Workshops that make wire harnesses on small bench presses need an exchangeable terminal crimping applicator for one open-barrel terminal. Each press stroke crimps one terminal on a stripped wire, parts it from its strip and brings up the next. The reel stands on the left; the wire comes from the front. Benches are dry and have no compressed air; tools are greased by hand each shift. Setters must set both crimp heights in repeatable positions and free the strip without tools, and change worn crimping blades from the front, in the press.

Given by the press: 30 mm stroke; 111.7 mm from the bed to the face under the head's flange, at the bottom. The tool takes that flange in a T-slot, open to the rear: throat 14, head room 19 × 4.5, floor 8 mm deep. The head is 26 mm across. The bed clamps a plate of 92.5 × 82 × 6 mm, with the head's axis 25.5 mm from its right edge and 22 mm from its front edge.

Given by the strip: pitch 8.4 mm, brass 0.25 mm thick, carrier 3 mm wide with holes of 4.5 × 1.6 mm, tabs 1 mm wide. Crimping takes 5 kN on the conductor and 1 kN on the insulation.

The maker is a toolmaking firm that mills, turns, grinds, erodes and cuts sheet, and buys castings, forgings, mouldings, sintered parts, springs and heat treatment.

| Target | Limit |
|---|---|
| Volume | 1,000 a year |
| Works cost | €450 at most |
| Mass | 5 kg at most |
| Size over everything, inside the guard | 200 wide × 105 deep × 175 mm high |
| Rate | 3,600 strokes an hour |
| Conductor crimp height | 1.05 to 1.40 mm, settable within 0.04 mm |
| Insulation crimp height | 1.70 to 2.50 mm, settable within 0.1 mm |
| Terminal over the blades | centred within 0.2 mm |
| Press set too low, stalling at 15 kN | may spoil the crimping blades, nothing else |

## Design

### What one stroke has to carry

The crimp takes 5 + 1 = 6 kN. A press set too low gives 15 kN, and that sizes the load path, except the blades. Cutting a tab takes about 1 × 0.25 mm × 300 MPa = 75 N; I allow 200 N for a worn edge. Feeding takes little force but must end in the same place every second.

| Choice | Taken | Weighed against it | Why that loses |
|---|---|---|---|
| Frame | iron casting | milled from a steel block | an 88 × 60 × 150.5 mm block weighs 6.2 kg, and about 60% becomes chips |
| Crimp height | shafts with stepped flats | wedges at 1:20 | 0.45 mm of height needs 9 mm of travel, plus a lock and a scale for each crimp |
| Feed | lever swung by the ram | slide driven by a wedge | 22 mm of travel on a 40 mm slide needs 62 mm of ground way; the lever needs one bore |
| Cut-off | floating shear | blade fixed to the ram | the cutting gap would take in the ram's play and the blade stack |

### Keeping the crimp out of the frame

The press closes the force loop. The load runs from the T-slot floor through ram, conductor shaft, thrust block, crimper, terminal and anvil into the base, which lies on the bed. The anvils pass through a pocket in the frame's foot and stand on the base, so the frame only guides.

The conductor crimper sits 5.5 mm in front of the head's axis. At 15 kN this tilts the ram with 15,000 × 5.5 / 57.7 = 1.4 kN at each end of its engaged guide. A cast channel with two screwed gibs carries that. Ram and channel differ by 0.03 mm.

If the press is set too low and the anvils are empty, the conductor crimper's legs land on its anvil's shoulders after 0.5 to 0.95 mm, depending on the dial, before the forming faces meet. The stall then gives:

- narrowest shaft flat: 15,000 / (2.6 × 5.5) = 1,050 MPa, for hardened tool steel;
- ram over the shaft's front land, which takes 15,000 × 3.7 / 7 = 7,900 N: 7,900 / (12 × 2.5) = 260 MPa;
- base under the anvil: 15,000 / (29 × 3) = 170 MPa, for C45.

### Two heights, set by finger

Each dial turns a shaft whose flats lie at stepped distances from its axis. The conductor has ten settings 0.05 mm apart, from 1.00 to 1.45 mm. The insulation has eight, 0.15 mm apart, from 1.55 to 2.60 mm. A flat cannot be turned back by the push on it. A sprung ball drops into dimples that all but adjoin, so a dial hardly rests between two settings.

The conductor dial sits above the insulation dial. A slotted thrust block carries the conductor load past the lower shaft.

### Parting the tab at the anvil

The carrier runs in a groove of the floating shear, which slides on the front face of the insulation anvil with 0.03 mm of play, an eighth of the stock. The punch meets the shear's tall horn 1 mm before the bottom and pushes it down. A spring returns it until its tang meets the top of a window in the anvil.

### Bringing up the next terminal

There is no air, so the ram must drive the feed. A roller on a cam arm runs in a groove in a hanging lever. The 30° slope swings the lever 13.7° from plumb, and the claw's pin moves 92.5 × sin 13.7° = 22 mm. That is more than a pitch, so the front guide has a lip that masks the holes the claw must not enter. Where the lip ends, the claw drops in and pushes the strip forward.

The groove's straight part holds the lever still over roughly the top 6 mm of the stroke, which fixes the forward position. The height limit leaves room to put the pivot above the ram's guide, and a long lever keeps the claw's arc flat. The lever stands behind the cam arm, within the depth of the frame.

A screw of 0.7 mm pitch centres the terminal. Two springs press a shoe on the carrier, so that it stays put while the claw returns: 2 × 4.2 mm × 3.2 N/mm = 27 N. Half a turn of an eccentric knob lifts the shoe 1.5 mm and frees the strip; to draw it back, the claw is lifted by finger.

The cover guide's rib runs between the two barrels with 0.1 mm on each side. A blade on the same cover stops the wire and strips the crimp from the rising crimpers.

### What 1,000 a year and €450 allow

| Pieces | Material | Process and what it asks |
|---|---|---|
| Frame | cast iron | sand cast, milled, ground on sole and ways; stock on fitting faces |
| Base, track, guides, cam arm, feed and drag parts | C45 | milled, the drag knob turned first; blackened, some hardened; round inside corners |
| Ram, gibs, cam lever | 42CrMo4 | milled, nitrided or hardened, ground |
| Pivot bolt | 42CrMo4 | turned, nitrided, ground |
| Crimpers, anvils | D2 | hardened, wire-eroded; through profiles |
| Floating shear | D2 | milled, hardened, eroded and ground |
| Spacers, thrust block, punch | O1 | laser-cut, hardened, ground; flat shapes |
| Dial shafts, sleeve | O1 | turned, hardened, ground |
| Cutter block, claw | O1 | milled, hardened, eroded or ground |
| Dials, adjusting screw, bush, buttons | 11SMnPb30 | turned |
| Spring anchor, keeper plate | DC01 | laser-cut |
| Spring rod | 42CrMo4 | bent, blackened |
| Entry plate, spring seat, springs | spring steel | laser-cut, the entry plate also bent; springs coiled by a supplier |

A frame pattern pays back at this volume. One gib fits both sides.

I buy the 16 mm cam follower, as its rolling bearing suits one stroke a second. Screws, nuts, washers, dowels and clips are bought too, to ISO or DIN sizes, and so are the 3 mm detent balls.

### Order of assembly

1. Dowel and screw the frame to the base.
2. Fit anvils and spacer, then the cutter block with shear and spring.
3. Fit track, drag, cover and front guide.
4. Build the ram aside with thrust block, shafts, dials, detents, cam arm and roller, and hang the lever on the roller.
5. Lower both into place; fit pivot bolt and gibs.
6. Stack crimpers, spacer, sleeve and punch on one M5 screw and a key pin.
7. Fit pawl, feed block, rod and springs; thread a strip.

### Check against the brief

| Target | Verdict |
|---|---|
| 1,000 a year | the processes suit it |
| €450 | not costed yet, which must be done before release; served by the cast frame, laser-cut flat parts, shared gib, lever feed and bought follower |
| 5 kg | met, about 4.5 kg |
| 200 × 105 × 175 mm | met, about 177 × 93 × 157 mm |
| 3,600 strokes an hour | to be tested |
| Conductor height | met by design: 1.00 to 1.45 mm, at most 0.025 mm from a step, which leaves 0.015 mm for errors of the flats, to be measured |
| Insulation height | met by design: 1.55 to 2.60 mm, at most 0.075 mm from a step, with 0.025 mm left for the flats |
| Centred within 0.2 mm | to be tested; the screw sets it, but the lever multiplies play at the roller by up to 92.5 / 19.5 = 4.7, so the plays must first be added up |
| 15 kN, press set too low | to be tested: the sums hold with empty anvils, at most 1,050 MPa on the shaft flat, but leave out the 2.7 mm of ram between T-slot floor and shaft bore, and the insulation shaft's share with a terminal in place; both must be worked out before release |
| Press and strip sizes | met: T-slot 14, 19 × 4.5 and 8 mm, floor at 111.7 mm; base 92.5 × 82 × 6 mm, axis 25.5 and 22 mm in; 4.4 mm groove for the carrier, 1.2 mm claw for its holes |
| Greased by hand each shift | open: the lever's pivot has no grease hole in the model yet and needs one |
| Set and free without tools | met: two dials, a knob and a finger to lift the claw |
| Blades from the front | met: one screw for the crimpers, two for the anvils |

Weak spots that remain:

- The conductor anvil's nose works at 5,000 / (1.54 × 3) = 1,080 MPa. It is a wearing part.
- A hard object under the insulation crimper alone could put the full 15 kN on its small flat, 2.4 × 2.2 mm, and would dent the shaft. This stays open: the flat must be widened, or the buyer asked whether the 15 kN limit covers such a case.
- At the bottom the press head enters the 28 mm guide by 2.3 mm, with 1 mm on each side. Head size and shut height must be checked on each press.
- At the furthest forward feed setting the claw has only about 1.4 mm of lift over the lip.

design.py (build123d, millimetres) builds the pieces and their assembly, and ends with product, the parts list, where each made piece names the folder of its shop programs. Its other words: bodies: what moves as one, the first standing still; joins: how the copies of a body hold; joints: a tree, each at 0 in the pose drawn; stops: copies that meet at the end of a range; couples: gears, screws, belts and cables; followers: pushed along until they touch; springs: their two ends; order: each copy with the way it comes from, and how far; show: about six seconds of the product at work; stands: false if it is held, hung or bolted down; mounted: what a wall, door or bench holds; pushed: stays until it is moved on; part_of: the larger machine; in_place: wound, tied or threaded where it sits; yearly: how many are made in a year; spec: the ratings, loads, sizes and flows of such a product; aside: pushed off its place meanwhile. Part 1 of 2:

FILE: design.py
"""Side-feed terminal crimping applicator for a bench press of 30 mm stroke."""
from math import hypot, sqrt
from typing import NamedTuple

from build123d import *


# x = 0 is the crimp centre, y = 0 the plane in which the carrier is cut off.
RIGHT, LEFT, BACK, FORE, UP, DOWN = (1, 0, 0), (-1, 0, 0), (0, 1, 0), (0, -1, 0), (0, 0, 1), (0, 0, -1)
CUT = Mode.SUBTRACT
PITCH = {3: 0.5, 4: 0.7, 5: 0.8, 6: 1, 8: 1.25}  # ISO metric coarse
CLEAR = {3: 3.4, 4: 4.5, 5: 5.5, 6: 6.6}
FINE, PLAY, TIGHT = 0.03, 0.06, 0.03  # ground running fits, other running fits, press fits
EDGE, DRILL_POINT = 0.5, 0.3


class Holes(NamedTuple):
    at: list  # middles of the mouths
    along: tuple
    d: float
    depth: float
    kind: str = "through"  # any of: through, tap, ream, grind, flat, blind
    counterbore: tuple = None  # diameter, depth
    countersink: float = None


# Press
STROKE, RAISED = 30, 16  # the ram stands RAISED above bottom dead centre
OVERTRAVEL = 0.7  # then the conductor crimper's legs land on its anvil's shoulders, before the forming faces meet
LOWEST, HIGHEST = -RAISED - OVERTRAVEL, STROKE - RAISED + 1
# The press head, 26 across at most, follows the ram into the guide; its graduated collar sets the shut height
SHUT_HEIGHT = 111.7  # bed to the T-slot's floor, on which the head's flange bears
PRESS_FORCE, CRIMP_FORCE, CUT_OFF, FEED_FORCE = 15000, (5000, 1000), 200, 17  # newtons; conductor and insulation crimp

# Base and frame; heights count from the top of the base
BASE_X, BASE_Y, BASE_T = (-67, 25.5), (-11, 71), 6
FRAME_LEFT, FRAME_RIGHT, FRAME_BACK = -62.5, 25.5, 60
WALL_Y, THROAT_Y, THROAT_TOP = 45, 46, 42
FOOT_H, CHUTE_H, HEAD_Z = 21, 15.5, (56, 116)
PIVOT_X, PIVOT_Z = -48.5, 136.5
EAR_R, EAR_Y, EAR_Z = PIVOT_X - FRAME_LEFT, 50, PIVOT_Z - 10  # stepped back for the lever's hub
ROD_Y, ROD_Z, ROD_D, ROD_REACH, ROD_DROOP = 52.5, 93, 5, 75, 8
ROD_IN, ROD_THREAD, ROD_R, ROD_LEG, ROD_EYE, ROD_EYE_D = 9, 18, 10, 39, 31, 2.5
STRIP_Z = 28.5  # top of track and anvils
FOOT = [(FRAME_LEFT, 0), (FRAME_RIGHT, 0), (FRAME_RIGHT, CHUTE_H), (0, FOOT_H), (FRAME_LEFT, FOOT_H)]
WALL = [(FRAME_LEFT, 0), (FRAME_RIGHT, 0), (FRAME_RIGHT, HEAD_Z[1]), (PIVOT_X + EAR_R, HEAD_Z[1], 9),
        (PIVOT_X + EAR_R, PIVOT_Z), (FRAME_LEFT, PIVOT_Z)]
BASE_SCREWS, BASE_DOWELS, DOWEL_IN = [(-42, 14), (10, 52)], [(-50, 52), (10, 32)], 11
GIB_X, GIB_T, GIB_CHAMFER, GIB_SCREW_X, GIB_PITCH = (10.5, FRAME_RIGHT), 4, 1, 19.5, 41
GIB_L, GIB_Z = HEAD_Z[1] - HEAD_Z[0], sum(HEAD_Z) / 2

# Ram and upper tooling; heights count from the blade screw
RAM_W, RAM_D, RAM_Z, RAM_BOTTOM, RAM_CHAMFER = 28, 36, 73.5, -17, 1
RAM_X, RAM_Y = (RAM_W - FINE) / 2, (0, RAM_D - FINE)
TEE_Y, TEE_THROAT, TEE_W, TEE_H, TEE_DEPTH = 11, 14, 19, 4.5, 8  # T-slot for the press head's flange
RAM_TOP = SHUT_HEIGHT + TEE_DEPTH + RAISED - BASE_T - RAM_Z
CLIP_CHANNEL_W, CLIP_Y, CLIP_T, CLIP_GROOVE_D, CLIP_GROOVE_W = 14, 33.5, 0.7, 6, 0.75  # for DIN 6799 clips
BLADE_W, POCKET_TOP, POCKET_R = 19, 19, 2.5
INSULATION_Y, SPACER_Y, CONDUCTOR_Y = (0, 2.5), (2.5, 4), (4, 7)  # crimpers and anvils alike
STACK = CONDUCTOR_Y[1]
SLEEVE_D, SLEEVE_FLANGE, SLEEVE_BORE = 8, 14, 5.1  # the crimpers float on the sleeve
SET_BACK = 0.3  # its flange keeps them this far behind the shear
KEY_PIN_D, KEY_PIN_Y, KEY_PIN_Z = 4, (-6, 14), -10  # keeps the punch square
BELL_L, BELL_ANGLE = 0.7, 30  # flare at the conductor crimper's wire entry
LEG_BEVEL = (0.5, 1.5)  # leads the insulation crimper in behind shear and cutter block
SPACER_TOP, SPACER_BORE = 12.5, 8.2
CRADLE = 0.15  # hollow of the anvils
CAM_D, JOURNAL_D, STUB_D, STUB_L, SHAFT_Y = 12, 8, 6, 8, (-0.1, 35.6)
HIGHEST_FLAT = 5.8  # from the dial's axis
DETENT_Y, BALL_D, DIMPLE_DEPTH, DETENT_SPRING_L, GRUB_L = 27, 3, 0.15, 4.8, 3
DIAL_FLANGE, DIAL_NECK, DIAL_WEB, DIAL_RECESS, TICK_DEPTH, TICK_L = 2, 9.5, (9, 11.5), 6, 0.25, 2.5


class Station(NamedTuple):
    """One of the two crimps, with its dial."""
    y: tuple  # faces of the anvil
    blade: tuple  # faces of the crimper
    width: float  # of the crimp
    height: float
    z: float  # of the dial
    clicks: int
    step: float
    flats: tuple  # from and to, along the shaft
    cam_end: float
    dimple: float  # drill whose points adjoin round the journal
    dial_d: float
    dial_l: float
    knurl_l: float

    def flat(self, click):
        return HIGHEST_FLAT - (self.clicks // 2 - 1 - click) % self.clicks * self.step

    @property
    def rise(self):
        """Of the crimper, to the loosest flat."""
        return self.clicks // 2 * self.step

    @property
    def drop(self):
        """Of the crimper, until it hangs on the sleeve, clear of the cam's corners."""
        return CAM_D / 2 - self.flat(0) + 0.3

    @property
    def ball_x(self):
        return JOURNAL_D / 2 - DIMPLE_DEPTH - DRILL_POINT * self.dimple + BALL_D * hypot(0.5, DRILL_POINT)


CONDUCTOR = Station(CONDUCTOR_Y, (CONDUCTOR_Y[0] + FINE, STACK), 1.6, 1.2, z=39.5, clicks=10, step=0.05,
                    flats=(2.5, 9.5), cam_end=20, dimple=2.5, dial_d=15, dial_l=21, knurl_l=11)
INSULATION = Station(INSULATION_Y, (SET_BACK + FINE, INSULATION_Y[1]), 2, 2, z=23.5, clicks=8, step=0.15,
                     flats=(SHAFT_Y[0], 2.7), cam_end=2.7, dimple=3.4, dial_d=13, dial_l=19, knurl_l=9)
ANVIL_Z = STRIP_Z + RAISED - RAM_Z  # top of the anvils at bottom dead centre
LEG_L, LEG_X = 5.5, (3.1, 5.5)
THRUST_W, THRUST_Y, THRUST_H = 24, (3, 8.6), 20  # in line over the conductor crimper, in a cross window of the ram
THRUST_Z = CONDUCTOR.z - CONDUCTOR.flat(0) - THRUST_H
THRUST_FACES, THRUST_WINDOW = (THRUST_Y[0] + 0.05, THRUST_Y[1] - 0.05), (THRUST_Z - 3, THRUST_Z + THRUST_H + 2.5)
# Upright slots: middle, length, width
THRUST_SLOT, KEY_PIN_SLOT = (INSULATION.z + 0.2, JOURNAL_D + 1.5, JOURNAL_D + 0.3), (KEY_PIN_Z / 2, 17, CLEAR[KEY_PIN_D])
PUNCH_Y, PUNCH_TIP = (-9, -3), -25.3
PUNCH_NOTCH = INSULATION.z - INSULATION.dial_d / 2 - 0.5  # passes under the lower dial's knurl
PUNCH = [(-BLADE_W / 2, POCKET_TOP, 1.5), (-BLADE_W / 2, -15), (-6.5, PUNCH_TIP, 0.5), (-1.7, PUNCH_TIP, 0.5), (-1.7, -14, 0.5),
         (BLADE_W / 2, -14, 1.5), (BLADE_W / 2, POCKET_TOP, 1.5), (5.5, POCKET_TOP), (3.5, PUNCH_NOTCH, 1),
         (-3.5, PUNCH_NOTCH, 1), (-5.5, POCKET_TOP)]

# Lower tooling
BLOCK_W, BLOCK_Y, BLOCK_H, BLOCK_CORNER, BLOCK_CHAMFER = 29, -13, 27.5, 6, 2
BLOCK_SCREWS, SPARE_THREADS = [(-9.5, 13), (9.5, 13)], [(-20.5, 12), (20.5, 12)]
CUTTER_BLOCK = [(-BLOCK_W / 2, 0), (BLOCK_W / 2, 0), (BLOCK_W / 2, BLOCK_H - BLOCK_CORNER), (BLOCK_W / 2 - BLOCK_CORNER, BLOCK_H),
                (3.5, BLOCK_H), (0, BLOCK_H - 3.5, 3.2), (-3.5, BLOCK_H), (-BLOCK_W / 2, BLOCK_H)]
ANVIL_SPACER_W = BLOCK_W - 0.3  # its laser-cut edges stay clear of the frame's pocket
SEAT_W, SEAT_L, SEAT_T, SEAT_Z, WIRE_CUT = 11.4, 12.5, 0.8, 1.2, 0.3
SHEAR_W, SHEAR_D, SHEAR_Z, SHEAR_TOP, HORN_TOP, SHEAR_TRAVEL = 9, 10, 12, 30.8, 33.2, 2.5
TROUGH_Z, CARRIER_GROOVE_Y = STRIP_Z + 1.3, -4.4
TANG_L, TANG_H = 2, 3  # hooks into the insulation anvil
SHEAR_X = (SHEAR_W - FINE) / 2
SHEAR_FRONT = [(-SHEAR_X, SHEAR_Z), (SHEAR_X, SHEAR_Z), (SHEAR_X, SHEAR_TOP), (2.3, SHEAR_TOP), (1.3, TROUGH_Z, 1.5),
               (-2, TROUGH_Z, 2), (-2, HORN_TOP), (-SHEAR_X, HORN_TOP)]
SHEAR_SIDE = [(FINE - SHEAR_D, SHEAR_Z), (TANG_L, SHEAR_Z), (TANG_L, SHEAR_Z + TANG_H), (0, SHEAR_Z + TANG_H), (0, STRIP_Z - 0.2),
              (CARRIER_GROOVE_Y, STRIP_Z - 0.2, 0.3), (CARRIER_GROOVE_Y, STRIP_Z + 0.5, 0.3), (0, STRIP_Z + 0.4),  # raked to the cutting edge
              (0, TROUGH_Z - 0.1), (-1, HORN_TOP), (-7.5, HORN_TOP), (-7.5, SHEAR_TOP + 0.2), (FINE - SHEAR_D, STRIP_Z)]
SHEAR_MOUTH = [(-5, STRIP_Z - 1.1), (-2, STRIP_Z + 0.1), (-5, STRIP_Z + 1.5)]  # leads the carrier in
WINDOW_X, WINDOW_Z = SHEAR_W / 2 + 0.6, (SHEAR_Z - SHEAR_TRAVEL, SHEAR_Z + TANG_H)

# Terminal strip
FEED, TERMINALS, STOCK, CARRIER_X, CARRIER_Y = 8.4, 12, 0.25, (-111, -4.8), (-3.9, -0.9)
CARRIER_MID, FEED_HOLE = sum(CARRIER_Y) / 2, (4.5, 1.6)

# Cam arm, in the ram's heights, and its ISO 7063 stud roller
ARM_Y, ARM_STEP_Y, ARM_STEP_X, ARM_ROOT = (14, 28), 18, -39.5, (34, 50.5)
ROLLER_X, ROLLER_Z, ROLLER_D, ROLLER_W, ROLLER_COLLAR, STUD_D, STUD_L = -52.5, 29.5, 16, 11, 0.6, 6, 16
CAM_ARM = [(-RAM_X, ARM_ROOT[1]), (ARM_STEP_X, ARM_ROOT[1], 2), (ARM_STEP_X, ROLLER_Z + 6.5, 2.6), (ROLLER_X - 6, ROLLER_Z + 6.5, 2),
           (ROLLER_X - 6, ROLLER_Z - 6.5, 2), (-29, ROLLER_Z - 6.5, 2), (-29, ARM_ROOT[0], 2.6), (-RAM_X, ARM_ROOT[0])]
ARM_SCREW, ARM_DOWEL, ARM_GRIP = (22, 44), (24, 37.5), 19
NOTCH_Y, NOTCH_Z = (ARM_Y[0] - 1, ARM_Y[1] + 1), RAM_Z + ARM_ROOT[0] - RAISED - 3  # the arm never lands

# Cam lever and what it carries; x and z count from the pivot, with the lever plumb
PAWL_Z, TILT = -92.5, 5.1  # the lever stands one terminal pitch short of plumb
LEVER_X, LEVER_Y, LEVER_TOP, LEVER_BOTTOM = 15, (29, 44), 10.5, -81
HUB_Y, HUB_Z, CHANNEL_Y, CHANNEL_Z = 31, -9.1, 32, (-78, -61.5)
HUB_D = 18  # the hub runs on behind the lever to the frame's ear
LEVER = [(-LEVER_X, LEVER_BOTTOM), (13, LEVER_BOTTOM), (13, CHANNEL_Z[1], 5.5), (19, -56.5, 4), (19, -36), (LEVER_X, -28),
         (LEVER_X, LEVER_TOP - 5), (LEVER_X - 5, LEVER_TOP), (5 - LEVER_X, LEVER_TOP), (-LEVER_X, LEVER_TOP - 5)]
GROOVE_W, GROOVE_Y, SLOPE, SLOPE_L, KNEE_R = 16.3, 41, 30, 26, 12
GROOVE_SHIFT = (GROOVE_W - ROLLER_D) / 2  # the roller bears on the right wall
ROLLER = Vector(ROLLER_X - PIVOT_X, RAM_Z + ROLLER_Z - PIVOT_Z)
ON_SLOPE, DOWN_SLOPE = ROLLER.rotate(Axis.Z, TILT), Vector(0, -1).rotate(Axis.Z, SLOPE)
KNEE = ON_SLOPE - DOWN_SLOPE * ((ON_SLOPE.X - ROLLER.X) / DOWN_SLOPE.X) - Vector(GROOVE_SHIFT, 0)
GROOVE = [Vector(KNEE.X, ROLLER.Y + HIGHEST), KNEE, KNEE + DOWN_SLOPE * SLOPE_L]
PIVOT_D, PIVOT_HEAD_D, PIVOT_HEAD_H, PIVOT_FLATS, PIVOT_THREAD, PIVOT_THREAD_L, PIVOT_L = 12, 17.5, 2.5, 16, 8, 15, 41
PIVOT_Y = HUB_Y - 0.1
PLATE_T = 2  # spring anchor and keeper plate
ANCHOR_Z, HOOK_Y, HOOK_Z, HOOK_D = -39, (26.5, 22), -39.5, 2.5
ANCHOR = [(19, -42.5, 1), (43.5, -42.5, 1), (43.5, -34, 1), (19, -34, 1)]
ADJUSTER_Y, ADJUSTER_Z, ADJUSTER_NECK, ADJUSTER_COLLAR, ADJUSTER_HEAD, ADJUSTER_KNURL, ADJUSTER_L = 27, -74, 3.6, 6.5, 9, (-18, -7.5), 31.5
DOG_D, DOG_L, RUN_OUT, RELIEF = 3, 0.5, 2.8, 2  # ends of its thread, and the feed block's room for the run-out
ADJUSTER = [(ADJUSTER_HEAD - 2, ADJUSTER_KNURL[0]), (ADJUSTER_HEAD, ADJUSTER_KNURL[0] + 1), (ADJUSTER_HEAD, ADJUSTER_KNURL[1]),
            (ADJUSTER_COLLAR, ADJUSTER_KNURL[1]), (ADJUSTER_COLLAR, -PLATE_T - 0.1), (ADJUSTER_NECK, -PLATE_T - 0.1),
            (ADJUSTER_NECK, 0.1), (ADJUSTER_COLLAR, 0.1), (ADJUSTER_COLLAR, 1.5), (4, 1.5), (4, ADJUSTER_L - DOG_L),
            (DOG_D, ADJUSTER_L - DOG_L), (DOG_D, ADJUSTER_L)]
FORK_Z = (ADJUSTER_Z - ADJUSTER_NECK / 2 - 0.15, ADJUSTER_Z + ADJUSTER_NECK / 2 + 0.15)
KEEPER = [(22, -80.5, 1), (42.5, -80.5, 1), (42.5, -58, 1), (30, -58, 1), (22, -67, 1), (22, FORK_Z[1]),
          (ADJUSTER_Y + 2, FORK_Z[1], 1.9), (ADJUSTER_Y + 2, FORK_Z[0], 1.9), (22, FORK_Z[0])]
ANCHOR_SCREWS, KEEPER_SCREWS = [(33, ANCHOR_Z), (39.5, ANCHOR_Z)], [(38, -62.5), (38, ADJUSTER_Z)]
SLIDE_X, SLIDE_Y, SLIDE_Z = (-12, 6), 23, (CHANNEL_Z[0] + PLAY / 2, CHANNEL_Z[1] - PLAY / 2)
LOCK_X, LOCK_Z, LOCK_PITCH, FEED_SET = 1, -67, 8, (-1, 7)
BEAM_X, BEAM_Z, BEAM_ROOT, KEY_W, KEY_H, BEAM_SLOT = 9, (-81.5, -76), 28.5, 13, 1, 8.5
BRACKET_Y, BRACKET_BOTTOM, FORK_TOP, PAWL_Y, PIN_D = (-6, 10), -96.5, -85.5, (-2.5, 6.5), 4
PAWL_MID = sum(PAWL_Y) / 2

# Pawl and claw; x and z count from the pawl pin
PAWL_TILT, CLAW_X, CLAW_TOP, CLAW_TIP, CLAW_HEAD, CLAW_T, NOSE_TOP = 6, (17.8, 25), -3.2, -19.1, 5, 1.2, 0.3
PAWL = [(-32.5, 7.6), (-32.5, 5.7), (3, -5.2, 10), (CLAW_X[0] - PLAY, -5.2), (CLAW_X[0] - PLAY, CLAW_TOP), (CLAW_X[1], CLAW_TOP),
        (CLAW_X[1], -4.6), (28.5, -4.6), (28.5, -1.4), (27, NOSE_TOP), (18, NOSE_TOP, 3.2), (16, 1.8)]
CLAW = [(CLAW_X[0], CLAW_TOP), (CLAW_X[0], -11.5), (21, -16.3, 10), (CLAW_X[1] - 0.3, CLAW_TIP), (CLAW_X[1], CLAW_TIP), (CLAW_X[1], CLAW_TOP)]
CLAW_BEVEL, CLAW_SET_BACK = (0.35, 4), 0.1  # both faces taper to the tip; the springs take up the play forward
CLAW_Y = (CARRIER_MID + CLAW_SET_BACK - CLAW_T / 2, PAWL_Y[1])
TAIL_HOOK = (-29.5, 4.2, 7.4)

# Track and guides; heights count from the top of the track
TRACK_X, TRACK_Y, TRACK_T = (-113, -15), (-5, 44), STRIP_Z - FOOT_H
SUPPORT_X, SUPPORT_Y = 2.5, STACK + 0.5  # behind the anvils the track runs on and supports the contact
CLAW_GROOVE_X, CLAW_GROOVE_W, CLAW_GROOVE_DEPTH = -50, 2, 0.5
TRACK_SCREWS, TRACK_SEAT, TRACK_SHIFT, HEAD_ROOM = [(-46, 30), (-31, 30)], -4.4, 2, 8
EDGE_Z, GUIDE_SCREWS, GUIDE_SPARE, GUIDE_SET = -3.5, (-58.5, -32), 7, (-7, 3)
GUIDE_X, GUIDE_Y, GUIDE_BOTTOM, LIP_END, LIP_Y, LIP_Z = (-66, -20.5), (-7.5, TRACK_Y[0]), -7, -33, -1.2, (0.4, 1.6)
LEDGE_Y, LIP_BEVEL = CARRIER_Y[0] - 0.2, (3, 0.9)  # the guide's ledge rests on the track and sets the lip's height
GUIDE = [(GUIDE_X[0], GUIDE_BOTTOM), (GUIDE_X[1], GUIDE_BOTTOM), (GUIDE_X[1], 0), (GUIDE_X[1] - 1, 0.7), (LIP_END, 0.7),
         (LIP_END - 3, LIP_Z[1]), (GUIDE_X[0], LIP_Z[1])]
FENCE_H, FENCE_SCREWS = 14, [(-73, 12), (-73, 32)]
FENCE = [(FRAME_LEFT, TRACK_Y[0]), (FRAME_LEFT, 40), (-84, 40), (-84, 3), (-71.5, 3, 3.2), (-71.5, TRACK_Y[0])]
COVER_X, COVER_Y, COVER_T, COVER_SCREWS = (-114.5, 1.5), (2.5, 44), 7, [(-102, 39), (-39, 39)]
RIB_Y, RIB_Z, TUNNEL_Y, TUNNEL_Z = 4.1, 2, 24, 3  # the rib runs between the two barrels
RIB_END, MOUTH_X, MOUTH_FLARE = -11, COVER_X[0] + 15, 1  # at the mouth the rib is pointed and the roof rises
COVER = [(COVER_X[0], COVER_Y[0] + MOUTH_FLARE, 1), (MOUTH_X, COVER_Y[0]), (RIB_END, COVER_Y[0], 1), (RIB_END, SUPPORT_Y, 3.2),
         (COVER_X[1], SUPPORT_Y), (COVER_X[1], COVER_Y[1]), (COVER_X[0], COVER_Y[1])]
TUNNEL = [(COVER_X[0], RIB_Y - MOUTH_FLARE), (MOUTH_X, RIB_Y), (COVER_X[1], RIB_Y), (COVER_X[1], TUNNEL_Y), (COVER_X[0], TUNNEL_Y)]
MOUTH = [(COVER_X[0], RIB_Z), (COVER_X[0] + 9, RIB_Z), (COVER_X[0], TUNNEL_Z + 1.5)]
# A blade of the cover stands between conductor barrel and contact: it stops the wire and strips the crimp, which leaves to the right
WIRE_STOP_Z, WIRE_STOP_T = 0.6, 1.1
WIRE_STOP = [(-4.5, SUPPORT_Y + 0.3), (-3, SUPPORT_Y), (COVER_X[1], SUPPORT_Y), (COVER_X[1], SUPPORT_Y + WIRE_STOP_T),
             (-3, SUPPORT_Y + WIRE_STOP_T), (-4.5, SUPPORT_Y + 0.7)]
ENTRY_X, ENTRY_T, ENTRY_R, ENTRY_HOLES = -107, 1, 1.8, [(-111, 39), (-111, 9)]
ENTRY_RUNS, ENTRY_BENDS = (12.5, 16, 2), ((-8, 4), (50, 17))  # straights; angle and inner radius between them

# Drag; x and z count from the knob
DRAG_X, DRAG_Z = -92.5, -5.5
DRAG_W, DRAG_Y, DRAG_BOTTOM, DRAG_TOP, DRAG_SCREW_X, DRAG_BACK = 39, (-10.5, TRACK_Y[0]), -10.5, 9, 16, -0.5
SILL_Z, SHELF_Z = -DRAG_Z - 1.2, -DRAG_Z - TRACK_T
SHOE_W, SHOE_Y, SHOE_Z, SHOE_FLANGE, SHOE_LIP = 24, (-13.5, -9.5), (-16, 9.5), -13, STOCK - DRAG_Z
KNOB_D, KNOB_Y, KNOB_RECESS, BUSH_D, BUSH_L, ECCENTRIC_D, THROW, DRAG_LIFT = 19, (-20, -13.7), 8.5, 6, 6, 11, 1, 1.5
KNOB_L, KNOB_SEAT = KNOB_Y[1] - KNOB_Y[0], KNOB_Y[1] - SHOE_Y[1] + BUSH_L - 0.1
ECCENTRIC_L, BUSH_BORE = SHOE_Y[1] - KNOB_Y[1], 4.1
SHOE_WINDOW = (14, (-8.3, ECCENTRIC_D / 2 + THROW - DRAG_LIFT), 5)  # width, heights, corner radius
DRAG_SPRINGS, DRAG_SPRING_Z = [(-7, -5.5), (7, -5.5)], (-11.1, -2.8)  # the tension screws set them by 1.5 turns either way
BUTTON_T = 0.8
SPRING_BUTTON = [(6, -BUTTON_T), (6, 0), (4.4, 0), (4.4, 2)]  # between screw and spring

# Springs: wire, outside diameter, active coils, free length
LEVER_SPRING, PAWL_SPRING = (0.9, 7, 44, 52), (0.6, 5.5, 42, 35)
SHEAR_SPRING, DRAG_SPRING, DETENT_SPRING = (0.8, 6, 8, 20), (0.7, 6, 5, 12.5), (0.45, 2.9, 5, 6.1)

# Holes
BASE_HOLES = {"screws": Holes([(x, y, -BASE_T) for x, y in BASE_SCREWS], UP, CLEAR[6], BASE_T, countersink=13.8),
              "dowels": Holes([(x, y, 0) for x, y in BASE_DOWELS], DOWN, 6, BASE_T, "ream through")}
FRAME_HOLES = {"gib screws": Holes([(i * GIB_SCREW_X, 0, GIB_Z + k * GIB_PITCH / 2) for i in (-1, 1) for k in (-1, 1)], BACK, 5, 10, "tap"),
               "cutter screws": Holes([(x, STACK, z) for x, z in BLOCK_SCREWS], BACK, 4, 11, "tap"),
               "spare threads": Holes([(x, 0, z) for x, z in SPARE_THREADS], BACK, 4, 8, "tap"),
               "pivot": Holes([(PIVOT_X, EAR_Y, PIVOT_Z)], BACK, PIVOT_THREAD + 0.1, FRAME_BACK - EAR_Y, countersink=9),
               "base screws": Holes([(x, y, 0) for x, y in BASE_SCREWS], UP, 6, 12, "tap"),
               "dowels": Holes([(x, y, 0) for x, y in BASE_DOWELS], UP, 6, DOWEL_IN + 0.5, "ream"),
               "track screws": Holes([(x, y, FOOT_H) for x, y in TRACK_SCREWS], DOWN, 4, 10.5, "tap"),
               "spring rod": Holes([(FRAME_LEFT, ROD_Y, ROD_Z)], RIGHT, 5, 11, "tap")}
GIB_HOLES = {"screws": Holes([(GIB_SCREW_X, -GIB_T, k * GIB_PITCH / 2) for k in (-1, 1)], BACK, CLEAR[5], GIB_T)}
RAM_HOLES = {"upper cam": Holes([(0, 0, CONDUCTOR.z)], BACK, CAM_D, CONDUCTOR.cam_end + 0.5, "grind flat"),
             "lower cam": Holes([(0, 0, INSULATION.z)], BACK, CAM_D + 0.1, THRUST_Y[0] + 0.5, "flat"),
             "journals": Holes([(0, 0, s.z) for s in (CONDUCTOR, INSULATION)], BACK, JOURNAL_D, CLIP_Y, "grind through"),
             "blade screw": Holes([(0, STACK, 0)], BACK, 5, 10, "tap"),
             "key pin": Holes([(0, STACK, KEY_PIN_Z)], BACK, KEY_PIN_D - 0.02, KEY_PIN_Y[1] - STACK, "grind flat"),
             "detent screws": Holes([(RAM_X, DETENT_Y, s.z) for s in (CONDUCTOR, INSULATION)], LEFT, 4, 6, "tap"),
             "detent balls": Holes([(RAM_X, DETENT_Y, s.z) for s in (CONDUCTOR, INSULATION)], LEFT, BALL_D + 0.1, 12, "blind"),
             "arm screw": Holes([(-RAM_X, *ARM_SCREW)], RIGHT, 5, 7.2, "tap"),
             "arm dowel": Holes([(-RAM_X, *ARM_DOWEL)], RIGHT, 4, 6.5, "ream")}
SHAFT_HOLES = {"dial screw": Holes([(0, 0, SHAFT_Y[0] - STUB_L)], UP, 3, 5.5, "tap")}
PUNCH_HOLES = {"blade screw": Holes([(0, PUNCH_Y[1], 0)], FORE, SLEEVE_BORE, PUNCH_Y[1] - PUNCH_Y[0]),
               "key pin": Holes([(0, PUNCH_Y[1], KEY_PIN_Z)], FORE, KEY_PIN_D + 0.1, PUNCH_Y[1] - KEY_PIN_Y[0] + 0.3, "blind")}
BLOCK_HOLES = {"screws": Holes([(x, BLOCK_Y, z) for x, z in BLOCK_SCREWS], BACK, CLEAR[4], -BLOCK_Y, counterbore=(HEAD_ROOM, 4.4))}
SHEAR_HOLES = {"spring": Holes([(0, -SHEAR_D / 2, SHEAR_Z)], UP, 6.5, 6, "flat")}
ARM_HOLES = {"stud": Holes([(ROLLER_X, ARM_STEP_Y, ROLLER_Z)], BACK, STUD_D, ARM_Y[1] - ARM_STEP_Y, "ream through"),
             "screw": Holes([(ARM_STEP_X, *ARM_SCREW)], RIGHT, CLEAR[5], -RAM_X - ARM_STEP_X, counterbore=(9.5, -RAM_X - ARM_STEP_X - ARM_GRIP)),
             "dowel": Holes([(-RAM_X, *ARM_DOWEL)], LEFT, 4, 6.5, "ream")}
LEVER_HOLES = {"pivot": Holes([(0, HUB_Y, 0)], BACK, PIVOT_D, EAR_Y - HUB_Y, "grind through"),
               "lock screw": Holes([(LOCK_X + i * LOCK_PITCH, CHANNEL_Y, LOCK_Z) for i in (0, 1)], BACK, 4, 8, "tap"),
               "side screws": Holes([(-LEVER_X, y, z) for y, z in ANCHOR_SCREWS + KEEPER_SCREWS], RIGHT, 3, 3.8, "tap")}
SLIDE_HOLES = {"adjusting screw": Holes([(SLIDE_X[0], ADJUSTER_Y, ADJUSTER_Z)], RIGHT, 4, SLIDE_X[1] - SLIDE_X[0], "tap through",
                                        counterbore=(CLEAR[4], RELIEF))}
BRACKET_HOLES = {"pin": Holes([(0, BRACKET_Y[0], PAWL_Z)], BACK, PIN_D - 0.02, BRACKET_Y[1] - BRACKET_Y[0], "ream through"),
                 "screw": Holes([(0, PAWL_MID, BEAM_Z[0] + KEY_H)], DOWN, 4, BEAM_Z[0] + KEY_H - FORK_TOP, "tap through")}
PAWL_HOLES = {"pin": Holes([(0, PAWL_Y[0], 0)], BACK, PIN_D + FINE, PAWL_Y[1] - PAWL_Y[0], "grind through"),
              "claw screw": Holes([(sum(CLAW_X) / 2, PAWL_MID, NOSE_TOP)], DOWN, CLEAR[3], NOSE_TOP - CLAW_TOP),
              "spring": Holes([TAIL_HOOK], DOWN, HOOK_D, 3)}
CLAW_HOLES = {"screw": Holes([(sum(CLAW_X) / 2, PAWL_MID, CLAW_TOP)], DOWN, 3, CLAW_HEAD, "tap through")}
TRACK_HOLES = {"cover and fence screws": Holes([(x, y, 0) for x, y in COVER_SCREWS + FENCE_SCREWS], DOWN, 4, TRACK_T, "tap through"),
               "guide screws": Holes([(x + i, TRACK_Y[0], EDGE_Z) for x in GUIDE_SCREWS for i in (0, GUIDE_SPARE)], BACK, 4, 7, "tap"),
               "drag screws": Holes([(DRAG_X + i * DRAG_SCREW_X, TRACK_Y[0], EDGE_Z) for i in (-1, 1)], BACK, 3, 6, "tap")}
FENCE_HOLES = {"screws": Holes([(x, y, -TRACK_T - FENCE_H) for x, y in FENCE_SCREWS], UP, CLEAR[4], FENCE_H, counterbore=(HEAD_ROOM, 4.4))}
COVER_HOLES = {"entry plate": Holes([(x, y, COVER_T) for x, y in ENTRY_HOLES], DOWN, 4, COVER_T, "tap through"),
               "key holes": Holes([(x, y, COVER_T) for x, y in TRACK_SCREWS], DOWN, CLEAR[6], COVER_T)}  # over the track screws
DRAG_HOLES = {"screws": Holes([(i * DRAG_SCREW_X, DRAG_Y[0], EDGE_Z - DRAG_Z) for i in (-1, 1)], BACK, CLEAR[3], DRAG_Y[1] - DRAG_Y[0]),
              "knob screw": Holes([(0, SHOE_Y[1], 0)], BACK, 4, DRAG_Y[1] - SHOE_Y[1], "tap through"),
              "springs": Holes([(x, y, DRAG_BOTTOM) for x, y in DRAG_SPRINGS], UP, DRAG_SPRING[1] + 0.3, DRAG_SPRING_Z[1] - DRAG_BOTTOM, "flat")}
KNOB_HOLES = {"bush": Holes([(0, 0, -ECCENTRIC_L)], UP, BUSH_D, ECCENTRIC_L + KNOB_SEAT, "grind through")}
SHOE_HOLES = {"tension screws": Holes([(x, y, SHOE_Z[0]) for x, y in DRAG_SPRINGS], UP, 4, SHOE_FLANGE - SHOE_Z[0], "tap through")}


# Sketching and feature helpers
def front(y):
    """Sketch plane (x, z) whose normal points to the front."""
    return Plane.XZ.offset(-y)


def outline(points):
    """A polygon; the third number of a corner is its radius."""
    with BuildSketch() as sketch:
        Polygon(*[p[:2] for p in points], align=None)
        for x, y, radius in (p for p in points if len(p) == 3):
            fillet(sketch.vertices().sort_by_distance((x, y))[0], radius)
    return sketch.sketch


def plate(points, y0, y1, mode=Mode.ADD):
    extrude(front(y0) * outline(points), y1 - y0, dir=BACK, mode=mode)


def side_plate(points, x0, x1, mode=Mode.ADD):
    extrude(Plane.YZ.offset(x0) * outline(points), x1 - x0, dir=RIGHT, mode=mode)


def rectangle(u, v, *radius):
    return [(u[0], v[0], *radius), (u[1], v[0], *radius), (u[1], v[1], *radius), (u[0], v[1], *radius)]


def centred(width):
    return -width / 2, width / 2


def mirrored(half):
    return half + [(-p[0], *p[1:]) for p in reversed(half) if p[0]]


def block(x, y, z, mode=Mode.ADD):
    with Locations((x[0], y[0], z[0])):
        Box(x[1] - x[0], y[1] - y[0], z[1] - z[0], align=Align.MIN, mode=mode)


def rod(d, z0, z1, mode=Mode.ADD):
    with Locations((0, 0, (z0 + z1) / 2)):
        Cylinder(d / 2, z1 - z0, mode=mode)


def turned(profile, mode=Mode.ADD):
    """Revolves (diameter, z) points about the z axis."""
    points = [(0, profile[0][1]), *[(d / 2, z) for d, z in profile if d], (0, profile[-1][1])]
    with BuildPart() as body:
        revolve(Plane.XZ * outline(points), Axis.Z)
    add(body.part, mode=mode)


def facing(point, way):
    return Plane(point, z_dir=way).location


def drill(table):
    for h in table.values():
        with Locations(*[facing(p, h.along) for p in h.at]):
            rod(h.d, -EDGE, h.depth, CUT)
            if h.kind == "tap":
                rod(h.d - PITCH[h.d], 0, h.depth + 2 * PITCH[h.d], CUT)
            if h.kind == "blind":
                turned([(h.d, h.depth), (0, h.depth + DRILL_POINT * h.d)], CUT)
            if h.counterbore:
                rod(h.counterbore[0], 0, h.counterbore[1], CUT)
            if h.countersink:
                turned([(h.countersink, 0), (0, h.countersink / 2)], CUT)


def upright_slots(slots, y0, y1):
    with BuildSketch(front(y1)) as sketch:
        for z, length, width in slots:
            with Locations((0, z)):
                SlotOverall(length, width, rotation=90)
    extrude(sketch.sketch, y1 - y0, mode=CUT)


def bevel(u, z, size, side=1):
    """Corners of what is taken off a lower edge; side is the way in which the metal lies."""
    return [(u, z), (u + side * size[0], z), (u, z + size[1])]


def rim(part, axis, level):
    """The outer edges of the faces that lie at one level."""
    faces = part.faces().filter_by(axis).filter_by_position(axis, level - 0.01, level + 0.01)
    return [edge for face in faces for edge in face.outer_wire().edges()]


# Structure
def make_base_plate():
    with BuildPart() as base:
        block(BASE_X, BASE_Y, (-BASE_T, 0))
        chamfer(rim(base, Axis.Z, 0), EDGE)
        drill(BASE_HOLES)
    return base.part


def make_frame():
    across = (FRAME_LEFT, FRAME_RIGHT)
    with BuildPart() as frame:
        plate(WALL, WALL_Y, FRAME_BACK)
        with Locations(facing((PIVOT_X, 0, PIVOT_Z), BACK)):
            rod(2 * EAR_R, WALL_Y, FRAME_BACK)
        block(across, (WALL_Y, EAR_Y), (EAR_Z, PIVOT_Z + EAR_R), CUT)
        block(across, (WALL_Y, THROAT_Y), (0, THROAT_TOP), CUT)
        plate(FOOT, 0, THROAT_Y)
        block(centred(2 * FRAME_RIGHT), (0, WALL_Y), HEAD_Z)
        block(centred(RAM_W), (0, RAM_D), HEAD_Z, CUT)
        block((-FRAME_RIGHT, 0), NOTCH_Y, (NOTCH_Z, HEAD_Z[1]), CUT)
        block(centred(BLOCK_W + FINE), (0, STACK), (0, FOOT_H), CUT)
        drill(FRAME_HOLES)
    return frame.part


def make_gib():
    with BuildPart() as gib:
        block(GIB_X, (-GIB_T, 0), centred(GIB_L))
        chamfer(rim(gib, Axis.Y, -GIB_T), GIB_CHAMFER)
        drill(GIB_HOLES)
    return gib.part


# Ram and upper tooling
def make_ram():
    side = (BLADE_W + FINE) / 2
    with BuildPart() as ram:
        block((-RAM_X, RAM_X), RAM_Y, (RAM_BOTTOM, RAM_TOP))
        chamfer(ram.edges().filter_by(Axis.Z), RAM_CHAMFER)
        plate(mirrored([(side, RAM_BOTTOM), (side, POCKET_TOP, POCKET_R)]), 0, STACK, CUT)
        side_plate(rectangle(THRUST_Y, THRUST_WINDOW, 2.1), *centred(RAM_W), CUT)
        block(centred(CLIP_CHANNEL_W), (CLIP_Y, RAM_D), (RAM_BOTTOM, RAM_TOP), CUT)
        for width, height in ((TEE_THROAT, TEE_DEPTH), (TEE_W, TEE_H)):
            with BuildSketch(Plane.XY.offset(RAM_TOP - TEE_DEPTH)):
                SlotCenterPoint((0, RAM_D), (0, TEE_Y), width)
            extrude(amount=height, mode=CUT)
        with BuildSketch(Plane.XY.offset(INSULATION.z)):  # index line between the dials
            RegularPolygon(TICK_DEPTH, 4)
        extrude(amount=CONDUCTOR.z - INSULATION.z, mode=CUT)
        drill(RAM_HOLES)
    return ram.part


def shaft_profile(s, stock=0):
    """Stock is what the grinder takes off the diameters."""
    stub, cam, journal = STUB_D + TIGHT + stock, CAM_D - FINE + stock * (s is CONDUCTOR), JOURNAL_D - FINE + stock
    start, end = SHAFT_Y
    return [(STUB_D - 0.6, start - STUB_L), (stub, start - STUB_L + 0.8 + stock), (stub, start), (cam, start), (cam, s.cam_end),
            (journal, s.cam_end), (journal, end - EDGE - stock / 2), (JOURNAL_D - 2 * EDGE, end)]


def dimples(s):
    ways = [Vector(RIGHT).rotate(Axis.Z, 360 * k / s.clicks) for k in range(s.clicks)]
    return {k: Holes([tuple(way * JOURNAL_D / 2 + (0, 0, DETENT_Y))], tuple(-way), s.dimple, DIMPLE_DEPTH, "blind") for k, way in enumerate(ways)}


def dial_shaft(s):
    with BuildPart() as shaft:
        turned(shaft_profile(s))
        rod(JOURNAL_D, CLIP_Y, CLIP_Y + CLIP_GROOVE_W, CUT)
        rod(CLIP_GROOVE_D, CLIP_Y, SHAFT_Y[1])
        for click in range(s.clicks):
            with Locations(Rot(Z=360 * click / s.clicks)):
                block(centred(CAM_D), (s.flat(click), CAM_D), s.flats, CUT)
        drill(SHAFT_HOLES | dimples(s))
    return shaft.part


def make_conductor_shaft():
    return dial_shaft(CONDUCTOR)


def make_insulation_shaft():
    return dial_shaft(INSULATION)


def dial(s):
    # Knurls are rolled on the lathe and drawn plain, here and on adjusting screw and drag knob
    d, top = s.dial_d, s.dial_l
    with BuildPart() as knob:
        turned([(d, 0), (d, DIAL_FLANGE), (DIAL_NECK, DIAL_FLANGE), (DIAL_NECK, top - s.knurl_l), (d, top - s.knurl_l), (d, top - EDGE), (d - 2 * EDGE, top)])
        rod(STUB_D, 0, DIAL_WEB[0], CUT)
        rod(CLEAR[3], *DIAL_WEB, CUT)
        rod(DIAL_RECESS, DIAL_WEB[1], top, CUT)
        with BuildSketch(*[Plane.YZ.rotated((0, 0, 90 + 360 * k / s.clicks)).offset(d / 2 - TICK_L) for k in range(s.clicks)]):
            with Locations((0, top)):
                RegularPolygon(TICK_DEPTH, 4)
        extrude(amount=TICK_L, mode=CUT)
    return knob.part


def make_conductor_dial():
    return dial(CONDUCTOR)


def make_insulation_dial():
    return dial(INSULATION)


def make_thrust_block(stock=0):
    with BuildPart() as thrust:
        plate(rectangle(centred(THRUST_W), (THRUST_Z - stock, THRUST_Z + THRUST_H + stock), 1), *THRUST_FACES)
        upright_slots([THRUST_SLOT], *THRUST_FACES)
    return thrust.part


def arch(s, z):
    """Cusp and right arch of a crimper, with its crown at z."""
    return [(0, z - s.width / 7), (s.width / 12, z, s.width / 4), (s.width / 2, z, s.width / 4)]


def crown(s):
    return ANVIL_Z - CRADLE + s.height


def crimper_outline(s):
    top, tip = THRUST_Z if s is CONDUCTOR else s.z - s.flat(0), ANVIL_Z - LEG_L
    return mirrored([*arch(s, crown(s)), (s.width / 2, ANVIL_Z - 1.5, 8), (LEG_X[0], tip), (LEG_X[1], tip), (LEG_X[1], -22, 4),
                     (BLADE_W / 2, -19.3), (BLADE_W / 2, top - POCKET_R), (BLADE_W / 2 - POCKET_R, top)])


def crimper_slots(s):
    return [(0, SLEEVE_D + 2 * s.drop, SLEEVE_D + 0.5), KEY_PIN_SLOT]


def bell_mouth():
    """The arches' outline, and the slanted place along which it is cut once more."""
    return (mirrored([*arch(CONDUCTOR, 0), (CONDUCTOR.width / 2, -1, 0.2)]),
            Pos(0, CONDUCTOR.blade[0] + BELL_L, crown(CONDUCTOR)) * Rot(X=-BELL_ANGLE))


def make_conductor_crimper():
    points, place = bell_mouth()
    with BuildPart() as blade:
        plate(crimper_outline(CONDUCTOR), *CONDUCTOR.blade)
        upright_slots(crimper_slots(CONDUCTOR), *CONDUCTOR.blade)
        extrude(place * (Plane.XZ * outline(points)), 2 * BELL_L, both=True, mode=CUT)
    return blade.part


def leg_bevel():
    return bevel(INSULATION.blade[0], ANVIL_Z - LEG_L, LEG_BEVEL)


def make_insulation_crimper():
    with BuildPart() as blade:
        plate(crimper_outline(INSULATION), *INSULATION.blade)
        upright_slots(crimper_slots(INSULATION), *INSULATION.blade)
        side_plate(leg_bevel(), *centred(BLADE_W), CUT)
    return blade.part


def make_blade_spacer():
    with BuildPart() as spacer:
        plate(rectangle(centred(BLADE_W - 0.2), (RAM_BOTTOM, SPACER_TOP), 1), *SPACER_Y)
        with Locations(front(0)):
            Hole(SPACER_BORE / 2)
            with Locations((0, KEY_PIN_Z)):
                Hole(CLEAR[KEY_PIN_D] / 2)
    return spacer.part


def make_distance_sleeve():
    with BuildPart() as sleeve:
        turned([(SLEEVE_FLANGE, PUNCH_Y[1]), (SLEEVE_FLANGE, SET_BACK), (SLEEVE_D, SET_BACK), (SLEEVE_D, STACK)])
        Hole(SLEEVE_BORE / 2)
    return sleeve.part


def make_punch():
    with BuildPart() as punch:
        plate(PUNCH, *PUNCH_Y)
        drill(PUNCH_HOLES)
    return punch.part


# Lower tooling
def anvil_outline(s=None):
    """Without a station, the spacer between the anvils."""
    shoulder = STRIP_Z - LEG_L - (OVERTRAVEL if s is CONDUCTOR else 2)
    side = (BLOCK_W if s else ANVIL_SPACER_W) / 2
    half = [(side, 0), (side, shoulder - 3), (7, shoulder)]
    if s:
        nose = (s.width - PLAY) / 2
        half += [(2.3, shoulder, 1), (nose, shoulder + 3.5, 8), (nose, STRIP_Z), (nose - 0.1, STRIP_Z), (0, STRIP_Z - CRADLE, 1)]
    return mirrored(half)


def anvil(points, y, window=False):
    with BuildPart() as part:
        plate(points, *y)
        with Locations(front(0)), Locations(*BLOCK_SCREWS):
            Hole(CLEAR[4] / 2)
        if window:
            plate(rectangle((-WINDOW_X, WINDOW_X), WINDOW_Z, EDGE), *y, CUT)
    return part.part


def make_conductor_anvil():
    return anvil(anvil_outline(CONDUCTOR), CONDUCTOR_Y)


def make_insulation_anvil():
    return anvil(anvil_outline(INSULATION), INSULATION_Y, window=True)


def make_anvil_spacer():
    return anvil(anvil_outline(), SPACER_Y)


def seat_slit():
    return mirrored([(WIRE_CUT / 2, -1), (WIRE_CUT / 2, SEAT_Z), (SEAT_W / 2, SEAT_Z), (SEAT_W / 2, SEAT_Z + SEAT_T + PLAY)])


def make_cutter_block():
    with BuildPart() as guide:
        plate(CUTTER_BLOCK, BLOCK_Y, 0)
        side_plate([(BLOCK_Y, BLOCK_H - BLOCK_CHAMFER), (BLOCK_Y + BLOCK_CHAMFER, BLOCK_H), (BLOCK_Y, BLOCK_H)], *centred(BLOCK_W), CUT)
        block(centred(SHEAR_W), (-SHEAR_D, 0), (0, BLOCK_H), CUT)
        plate(seat_slit(), BLOCK_Y, 0, CUT)
        drill(BLOCK_HOLES)
    return guide.part


def make_spring_seat():
    with BuildPart() as seat:
        block(centred(SEAT_W + TIGHT), (0, SEAT_L), (0, SEAT_T))
    return seat.part


def make_floating_shear():
    with BuildPart() as shear:
        plate(SHEAR_FRONT, -SHEAR_D, TANG_L)
        side_plate(SHEAR_SIDE, *centred(SHEAR_W), Mode.INTERSECT)
        plate(SHEAR_MOUTH, CARRIER_GROOVE_Y, 0, CUT)
        drill(SHEAR_HOLES)
    return shear.part


# Feed
def make_cam_arm():
    with BuildPart() as arm:
        plate(CAM_ARM, *ARM_Y)
        block((ROLLER_X - ROLLER_D, ARM_STEP_X), (ARM_Y[0], ARM_STEP_Y), (0, ARM_ROOT[1]), CUT)
        chamfer(rim(arm, Axis.Y, ARM_Y[0]), EDGE)
        drill(ARM_HOLES)
    return arm.part


def make_cam_lever():
    across = centred(3 * LEVER_X)
    with BuildPart() as lever:
        plate(LEVER, *LEVER_Y)
        with Locations(facing((0, 0, 0), BACK)):
            rod(HUB_D, LEVER_Y[1], EAR_Y)
        block(across, (LEVER_Y[0], HUB_Y), (HUB_Z, LEVER_TOP), CUT)
        block(across, (LEVER_Y[0], CHANNEL_Y), CHANNEL_Z, CUT)
        with BuildSketch(front(GROOVE_Y)):
            with BuildLine():
                FilletPolyline(*GROOVE, radius=KNEE_R)
                offset(amount=GROOVE_W / 2)
            make_face()
        extrude(amount=GROOVE_Y - LEVER_Y[0], mode=CUT)
        drill(LEVER_HOLES)
    return lever.part


def pivot_profile(stock=0):
    journal, shank, shoulder = PIVOT_D - FINE + stock, PIVOT_THREAD, EAR_Y - PIVOT_Y
    return [(PIVOT_HEAD_D - 2 * EDGE, -PIVOT_HEAD_H), (PIVOT_HEAD_D, EDGE - PIVOT_HEAD_H), (PIVOT_HEAD_D, 0), (journal, 0),
            (journal, shoulder), (shank, shoulder), (shank, PIVOT_L - 1), (shank - 2, PIVOT_L)]


def make_pivot_bolt():
    with BuildPart() as bolt:
        turned(pivot_profile())
        block(centred(PIVOT_FLATS), centred(PIVOT_HEAD_D + 1), (-PIVOT_HEAD_H, PIVOT_L), Mode.INTERSECT)
    return bolt.part


def lever_plate(points, screws, hooks=()):
    with BuildPart() as part:
        extrude(outline(points), PLATE_T, dir=UP)
        for place, d in [(p, CLEAR[3]) for p in screws] + [(p, HOOK_D) for p in hooks]:
            with Locations(place):
                Hole(d / 2)
    return part.part


def make_spring_anchor():
    return lever_plate(ANCHOR, ANCHOR_SCREWS, [(y, HOOK_Z) for y in HOOK_Y])


def make_keeper_plate():
    return lever_plate(KEEPER, KEEPER_SCREWS)


def make_spring_rod():
    with BuildPart() as bar:
        with BuildLine():
            FilletPolyline((ROD_IN, 0), (-ROD_REACH, 0), (-ROD_REACH, -ROD_LEG), radius=ROD_R)
        with BuildSketch(Plane.YZ.offset(ROD_IN)):
            Circle(ROD_D / 2)
        sweep()
        chamfer(bar.faces().filter_by(GeomType.PLANE).edges(), EDGE)
        with Locations((-ROD_REACH, -ROD_EYE)):
            Hole(ROD_EYE_D / 2)
    return bar.part


def make_feed_block():
    with BuildPart() as slide:
        block(SLIDE_X, (SLIDE_Y, CHANNEL_Y), SLIDE_Z)
        block((-BEAM_X, BEAM_X), (BRACKET_Y[0], SLIDE_Y), BEAM_Z)
        block(SLIDE_X, (SLIDE_Y, BEAM_ROOT), BEAM_Z)
        block(centred(KEY_W), (BRACKET_Y[0], BEAM_ROOT), (BEAM_Z[0], BEAM_Z[0] + KEY_H), CUT)
        with BuildSketch(front(CHANNEL_Y)):
            SlotCenterPoint((LOCK_X - sum(FEED_SET) / 2, LOCK_Z), (LOCK_X - FEED_SET[0] - 0.25, LOCK_Z), CLEAR[4])
        extrude(amount=CHANNEL_Y - SLIDE_Y, mode=CUT)
        with BuildSketch(Plane.XY.offset(BEAM_Z[0])):
            with Locations((0, PAWL_MID)):
                SlotOverall(BEAM_SLOT, CLEAR[4], rotation=90)
        extrude(amount=BEAM_Z[1] - BEAM_Z[0], mode=CUT)
        drill(SLIDE_HOLES)
    return slide.part


def make_adjusting_screw():
    with BuildPart() as screw:
        turned(ADJUSTER)
    return screw.part


def make_pawl_bracket():
    with BuildPart() as bracket:
        block((-BEAM_X, BEAM_X), BRACKET_Y, (BRACKET_BOTTOM, BEAM_Z[0]))
        block(centred(KEY_W - PLAY), BRACKET_Y, (BEAM_Z[0], BEAM_Z[0] + KEY_H))
        block((-BEAM_X, BEAM_X), (PAWL_Y[0] - PLAY, PAWL_Y[1] + PLAY), (BRACKET_BOTTOM, FORK_TOP), CUT)
        drill(BRACKET_HOLES)
    return bracket.part


def make_pawl_arm():
    with BuildPart() as pawl:
        plate(PAWL, *PAWL_Y)
        drill(PAWL_HOLES)
    return pawl.part


def claw_bevels():
    return [bevel(CLAW_Y[0], CLAW_TIP, CLAW_BEVEL), bevel(CLAW_Y[0] + CLAW_T, CLAW_TIP, CLAW_BEVEL, -1)]


def make_claw():
    with BuildPart() as claw:
        plate(CLAW, CLAW_Y[0], CLAW_Y[0] + CLAW_T)
        block(CLAW_X, CLAW_Y, (CLAW_TOP - CLAW_HEAD, CLAW_TOP))
        for corners in claw_bevels():
            side_plate(corners, *CLAW_X, CUT)
        drill(CLAW_HOLES)
    return claw.part


# Track
def make_track_plate():
    with BuildPart() as track:
        block(TRACK_X, TRACK_Y, (-TRACK_T, 0))
        block((TRACK_X[1], SUPPORT_X), (SUPPORT_Y, TRACK_Y[1]), (-TRACK_T, 0))
        with BuildSketch():
            SlotCenterPoint((TRACK_X[1], CARRIER_MID), (CLAW_GROOVE_X, CARRIER_MID), CLAW_GROOVE_W)
        extrude(amount=-CLAW_GROOVE_DEPTH, mode=CUT)
        for width, floor in ((HEAD_ROOM, TRACK_SEAT), (CLEAR[4], -TRACK_T)):
            with BuildSketch():
                with Locations(*TRACK_SCREWS), Locations((0, -TRACK_SHIFT / 2)):
                    SlotCenterToCenter(TRACK_SHIFT, width, rotation=90)
            extrude(amount=floor, mode=CUT)
        drill(TRACK_HOLES)
    return track.part


def make_track_fence():
    with BuildPart() as fence:
        extrude(Plane.XY.offset(-TRACK_T) * outline(FENCE), FENCE_H, dir=DOWN)
        drill(FENCE_HOLES)
    return fence.part


def make_front_guide():
    with BuildPart() as guide:
        plate(GUIDE, GUIDE_Y[0], LIP_Y)
        block(GUIDE_X, (GUIDE_Y[1], LIP_Y), (GUIDE_BOTTOM, 0), CUT)
        block(GUIDE_X, (LEDGE_Y, LIP_Y), (0, LIP_Z[0]), CUT)
        block((LIP_END, GUIDE_X[1]), (LEDGE_Y, LIP_Y), LIP_Z, CUT)
        plate(bevel(GUIDE_X[0], LIP_Z[0], LIP_BEVEL), LEDGE_Y, LIP_Y, CUT)
        with BuildSketch(front(GUIDE_Y[1])):
            with Locations(*[(x - sum(GUIDE_SET) / 2, EDGE_Z) for x in GUIDE_SCREWS]):
                SlotOverall(GUIDE_SET[1] - GUIDE_SET[0] + 4, CLEAR[4])
        extrude(amount=GUIDE_Y[1] - GUIDE_Y[0], mode=CUT)
    return guide.part

def make_cover_guide():
    with BuildPart() as cover:
        extrude(outline(COVER), COVER_T, dir=UP)
        block(COVER_X, (COVER_Y[0], RIB_Y), (0, RIB_Z), CUT)
        extrude(outline(TUNNEL), TUNNEL_Z, dir=UP, mode=CUT)
        plate(MOUTH, COVER_Y[0], TUNNEL_Y, CUT)
        extrude(Plane.XY.offset(WIRE_STOP_Z) * outline(WIRE_STOP), TUNNEL_Z - WIRE_STOP_Z, dir=UP)
        with BuildSketch():
            with Locations(*COVER_SCREWS), Locations((0, -TRACK_SHIFT / 2)):  # the slots end before the wire stop meets the crimper
                SlotCenterToCenter(TRACK_SHIFT, CLEAR[4], rotation=90)
        extrude(amount=COVER_T, mode=CUT)
        drill(COVER_HOLES)
    return cover.part


def make_entry_plate():
    with BuildPart() as entry:
        with BuildSketch(front(COVER_Y[1])):
            with BuildLine():
                run = PolarLine((ENTRY_X, COVER_T + ENTRY_T / 2), ENTRY_RUNS[0], 180)
                for (angle, radius), length in zip(ENTRY_BENDS, ENTRY_RUNS[1:]):
                    bend = JernArc(run @ 1, run % 1, radius + ENTRY_T / 2, -angle)
                    run = Line(bend @ 1, bend @ 1 + bend % 1 * length)
            trace(line_width=ENTRY_T)
        extrude(amount=COVER_Y[1] - COVER_Y[0])
        fillet(entry.faces().sort_by(Axis.X)[0].edges().sort_by(SortBy.LENGTH)[:2], ENTRY_R)
        with Locations(*ENTRY_HOLES):
            Hole(CLEAR[4] / 2)
    return entry.part


# Drag
def make_drag_bracket():
    ear = (SHOE_W + 0.1) / 2
    with BuildPart() as bracket:
        plate(mirrored([(DRAG_W / 2, DRAG_BOTTOM), (DRAG_W / 2, DRAG_TOP, 3.5), (ear, DRAG_TOP), (ear, SILL_Z, 2.1)]), *DRAG_Y)
        block(centred(DRAG_W), (DRAG_Y[1], DRAG_BACK), (DRAG_BOTTOM, SHELF_Z))
        block((-ear, ear), (DRAG_Y[0], SHOE_Y[1]), (DRAG_BOTTOM, DRAG_TOP), CUT)
        drill(DRAG_HOLES)
    return bracket.part


def make_drag_shoe():
    side, (width, heights, radius) = SHOE_W / 2, SHOE_WINDOW
    with BuildPart() as shoe:
        block((-side, side), SHOE_Y, SHOE_Z)
        block((-side, side), (SHOE_Y[1], DRAG_BACK), (SHOE_Z[0], SHOE_FLANGE))
        plate(mirrored([(side - 3, SHOE_LIP), (side, SHOE_LIP + 1), (side, SHOE_Z[1])]), SHOE_Y[1], LIP_Y)
        plate(rectangle(centred(width), heights, radius), *SHOE_Y, CUT)
        chamfer(rim(shoe, Axis.Y, SHOE_Y[0]), EDGE)
        drill(SHOE_HOLES)
    return shoe.part


def make_drag_knob():
    with BuildPart() as knob:
        turned([(KNOB_D, 0), (KNOB_D, KNOB_L - EDGE), (KNOB_D - 2 * EDGE, KNOB_L)])
        with Locations((0, -THROW)):
            rod(ECCENTRIC_D, -ECCENTRIC_L, 0)
        rod(KNOB_RECESS, KNOB_SEAT, KNOB_L, CUT)
        drill(KNOB_HOLES)
    return knob.part


def make_knob_bush():
    with BuildPart() as bush:
        rod(BUSH_D - PLAY, 0, BUSH_L)
        Hole(BUSH_BORE / 2)
    return bush.part


def make_spring_button():
    with BuildPart() as button:
        turned(SPRING_BUTTON)
    return button.part


def coil(spring, length):
    wire, outer = spring[:2]
    with BuildPart() as tube:
        rod(outer, 0, length)
        Hole(outer / 2 - wire)
    return tube.part
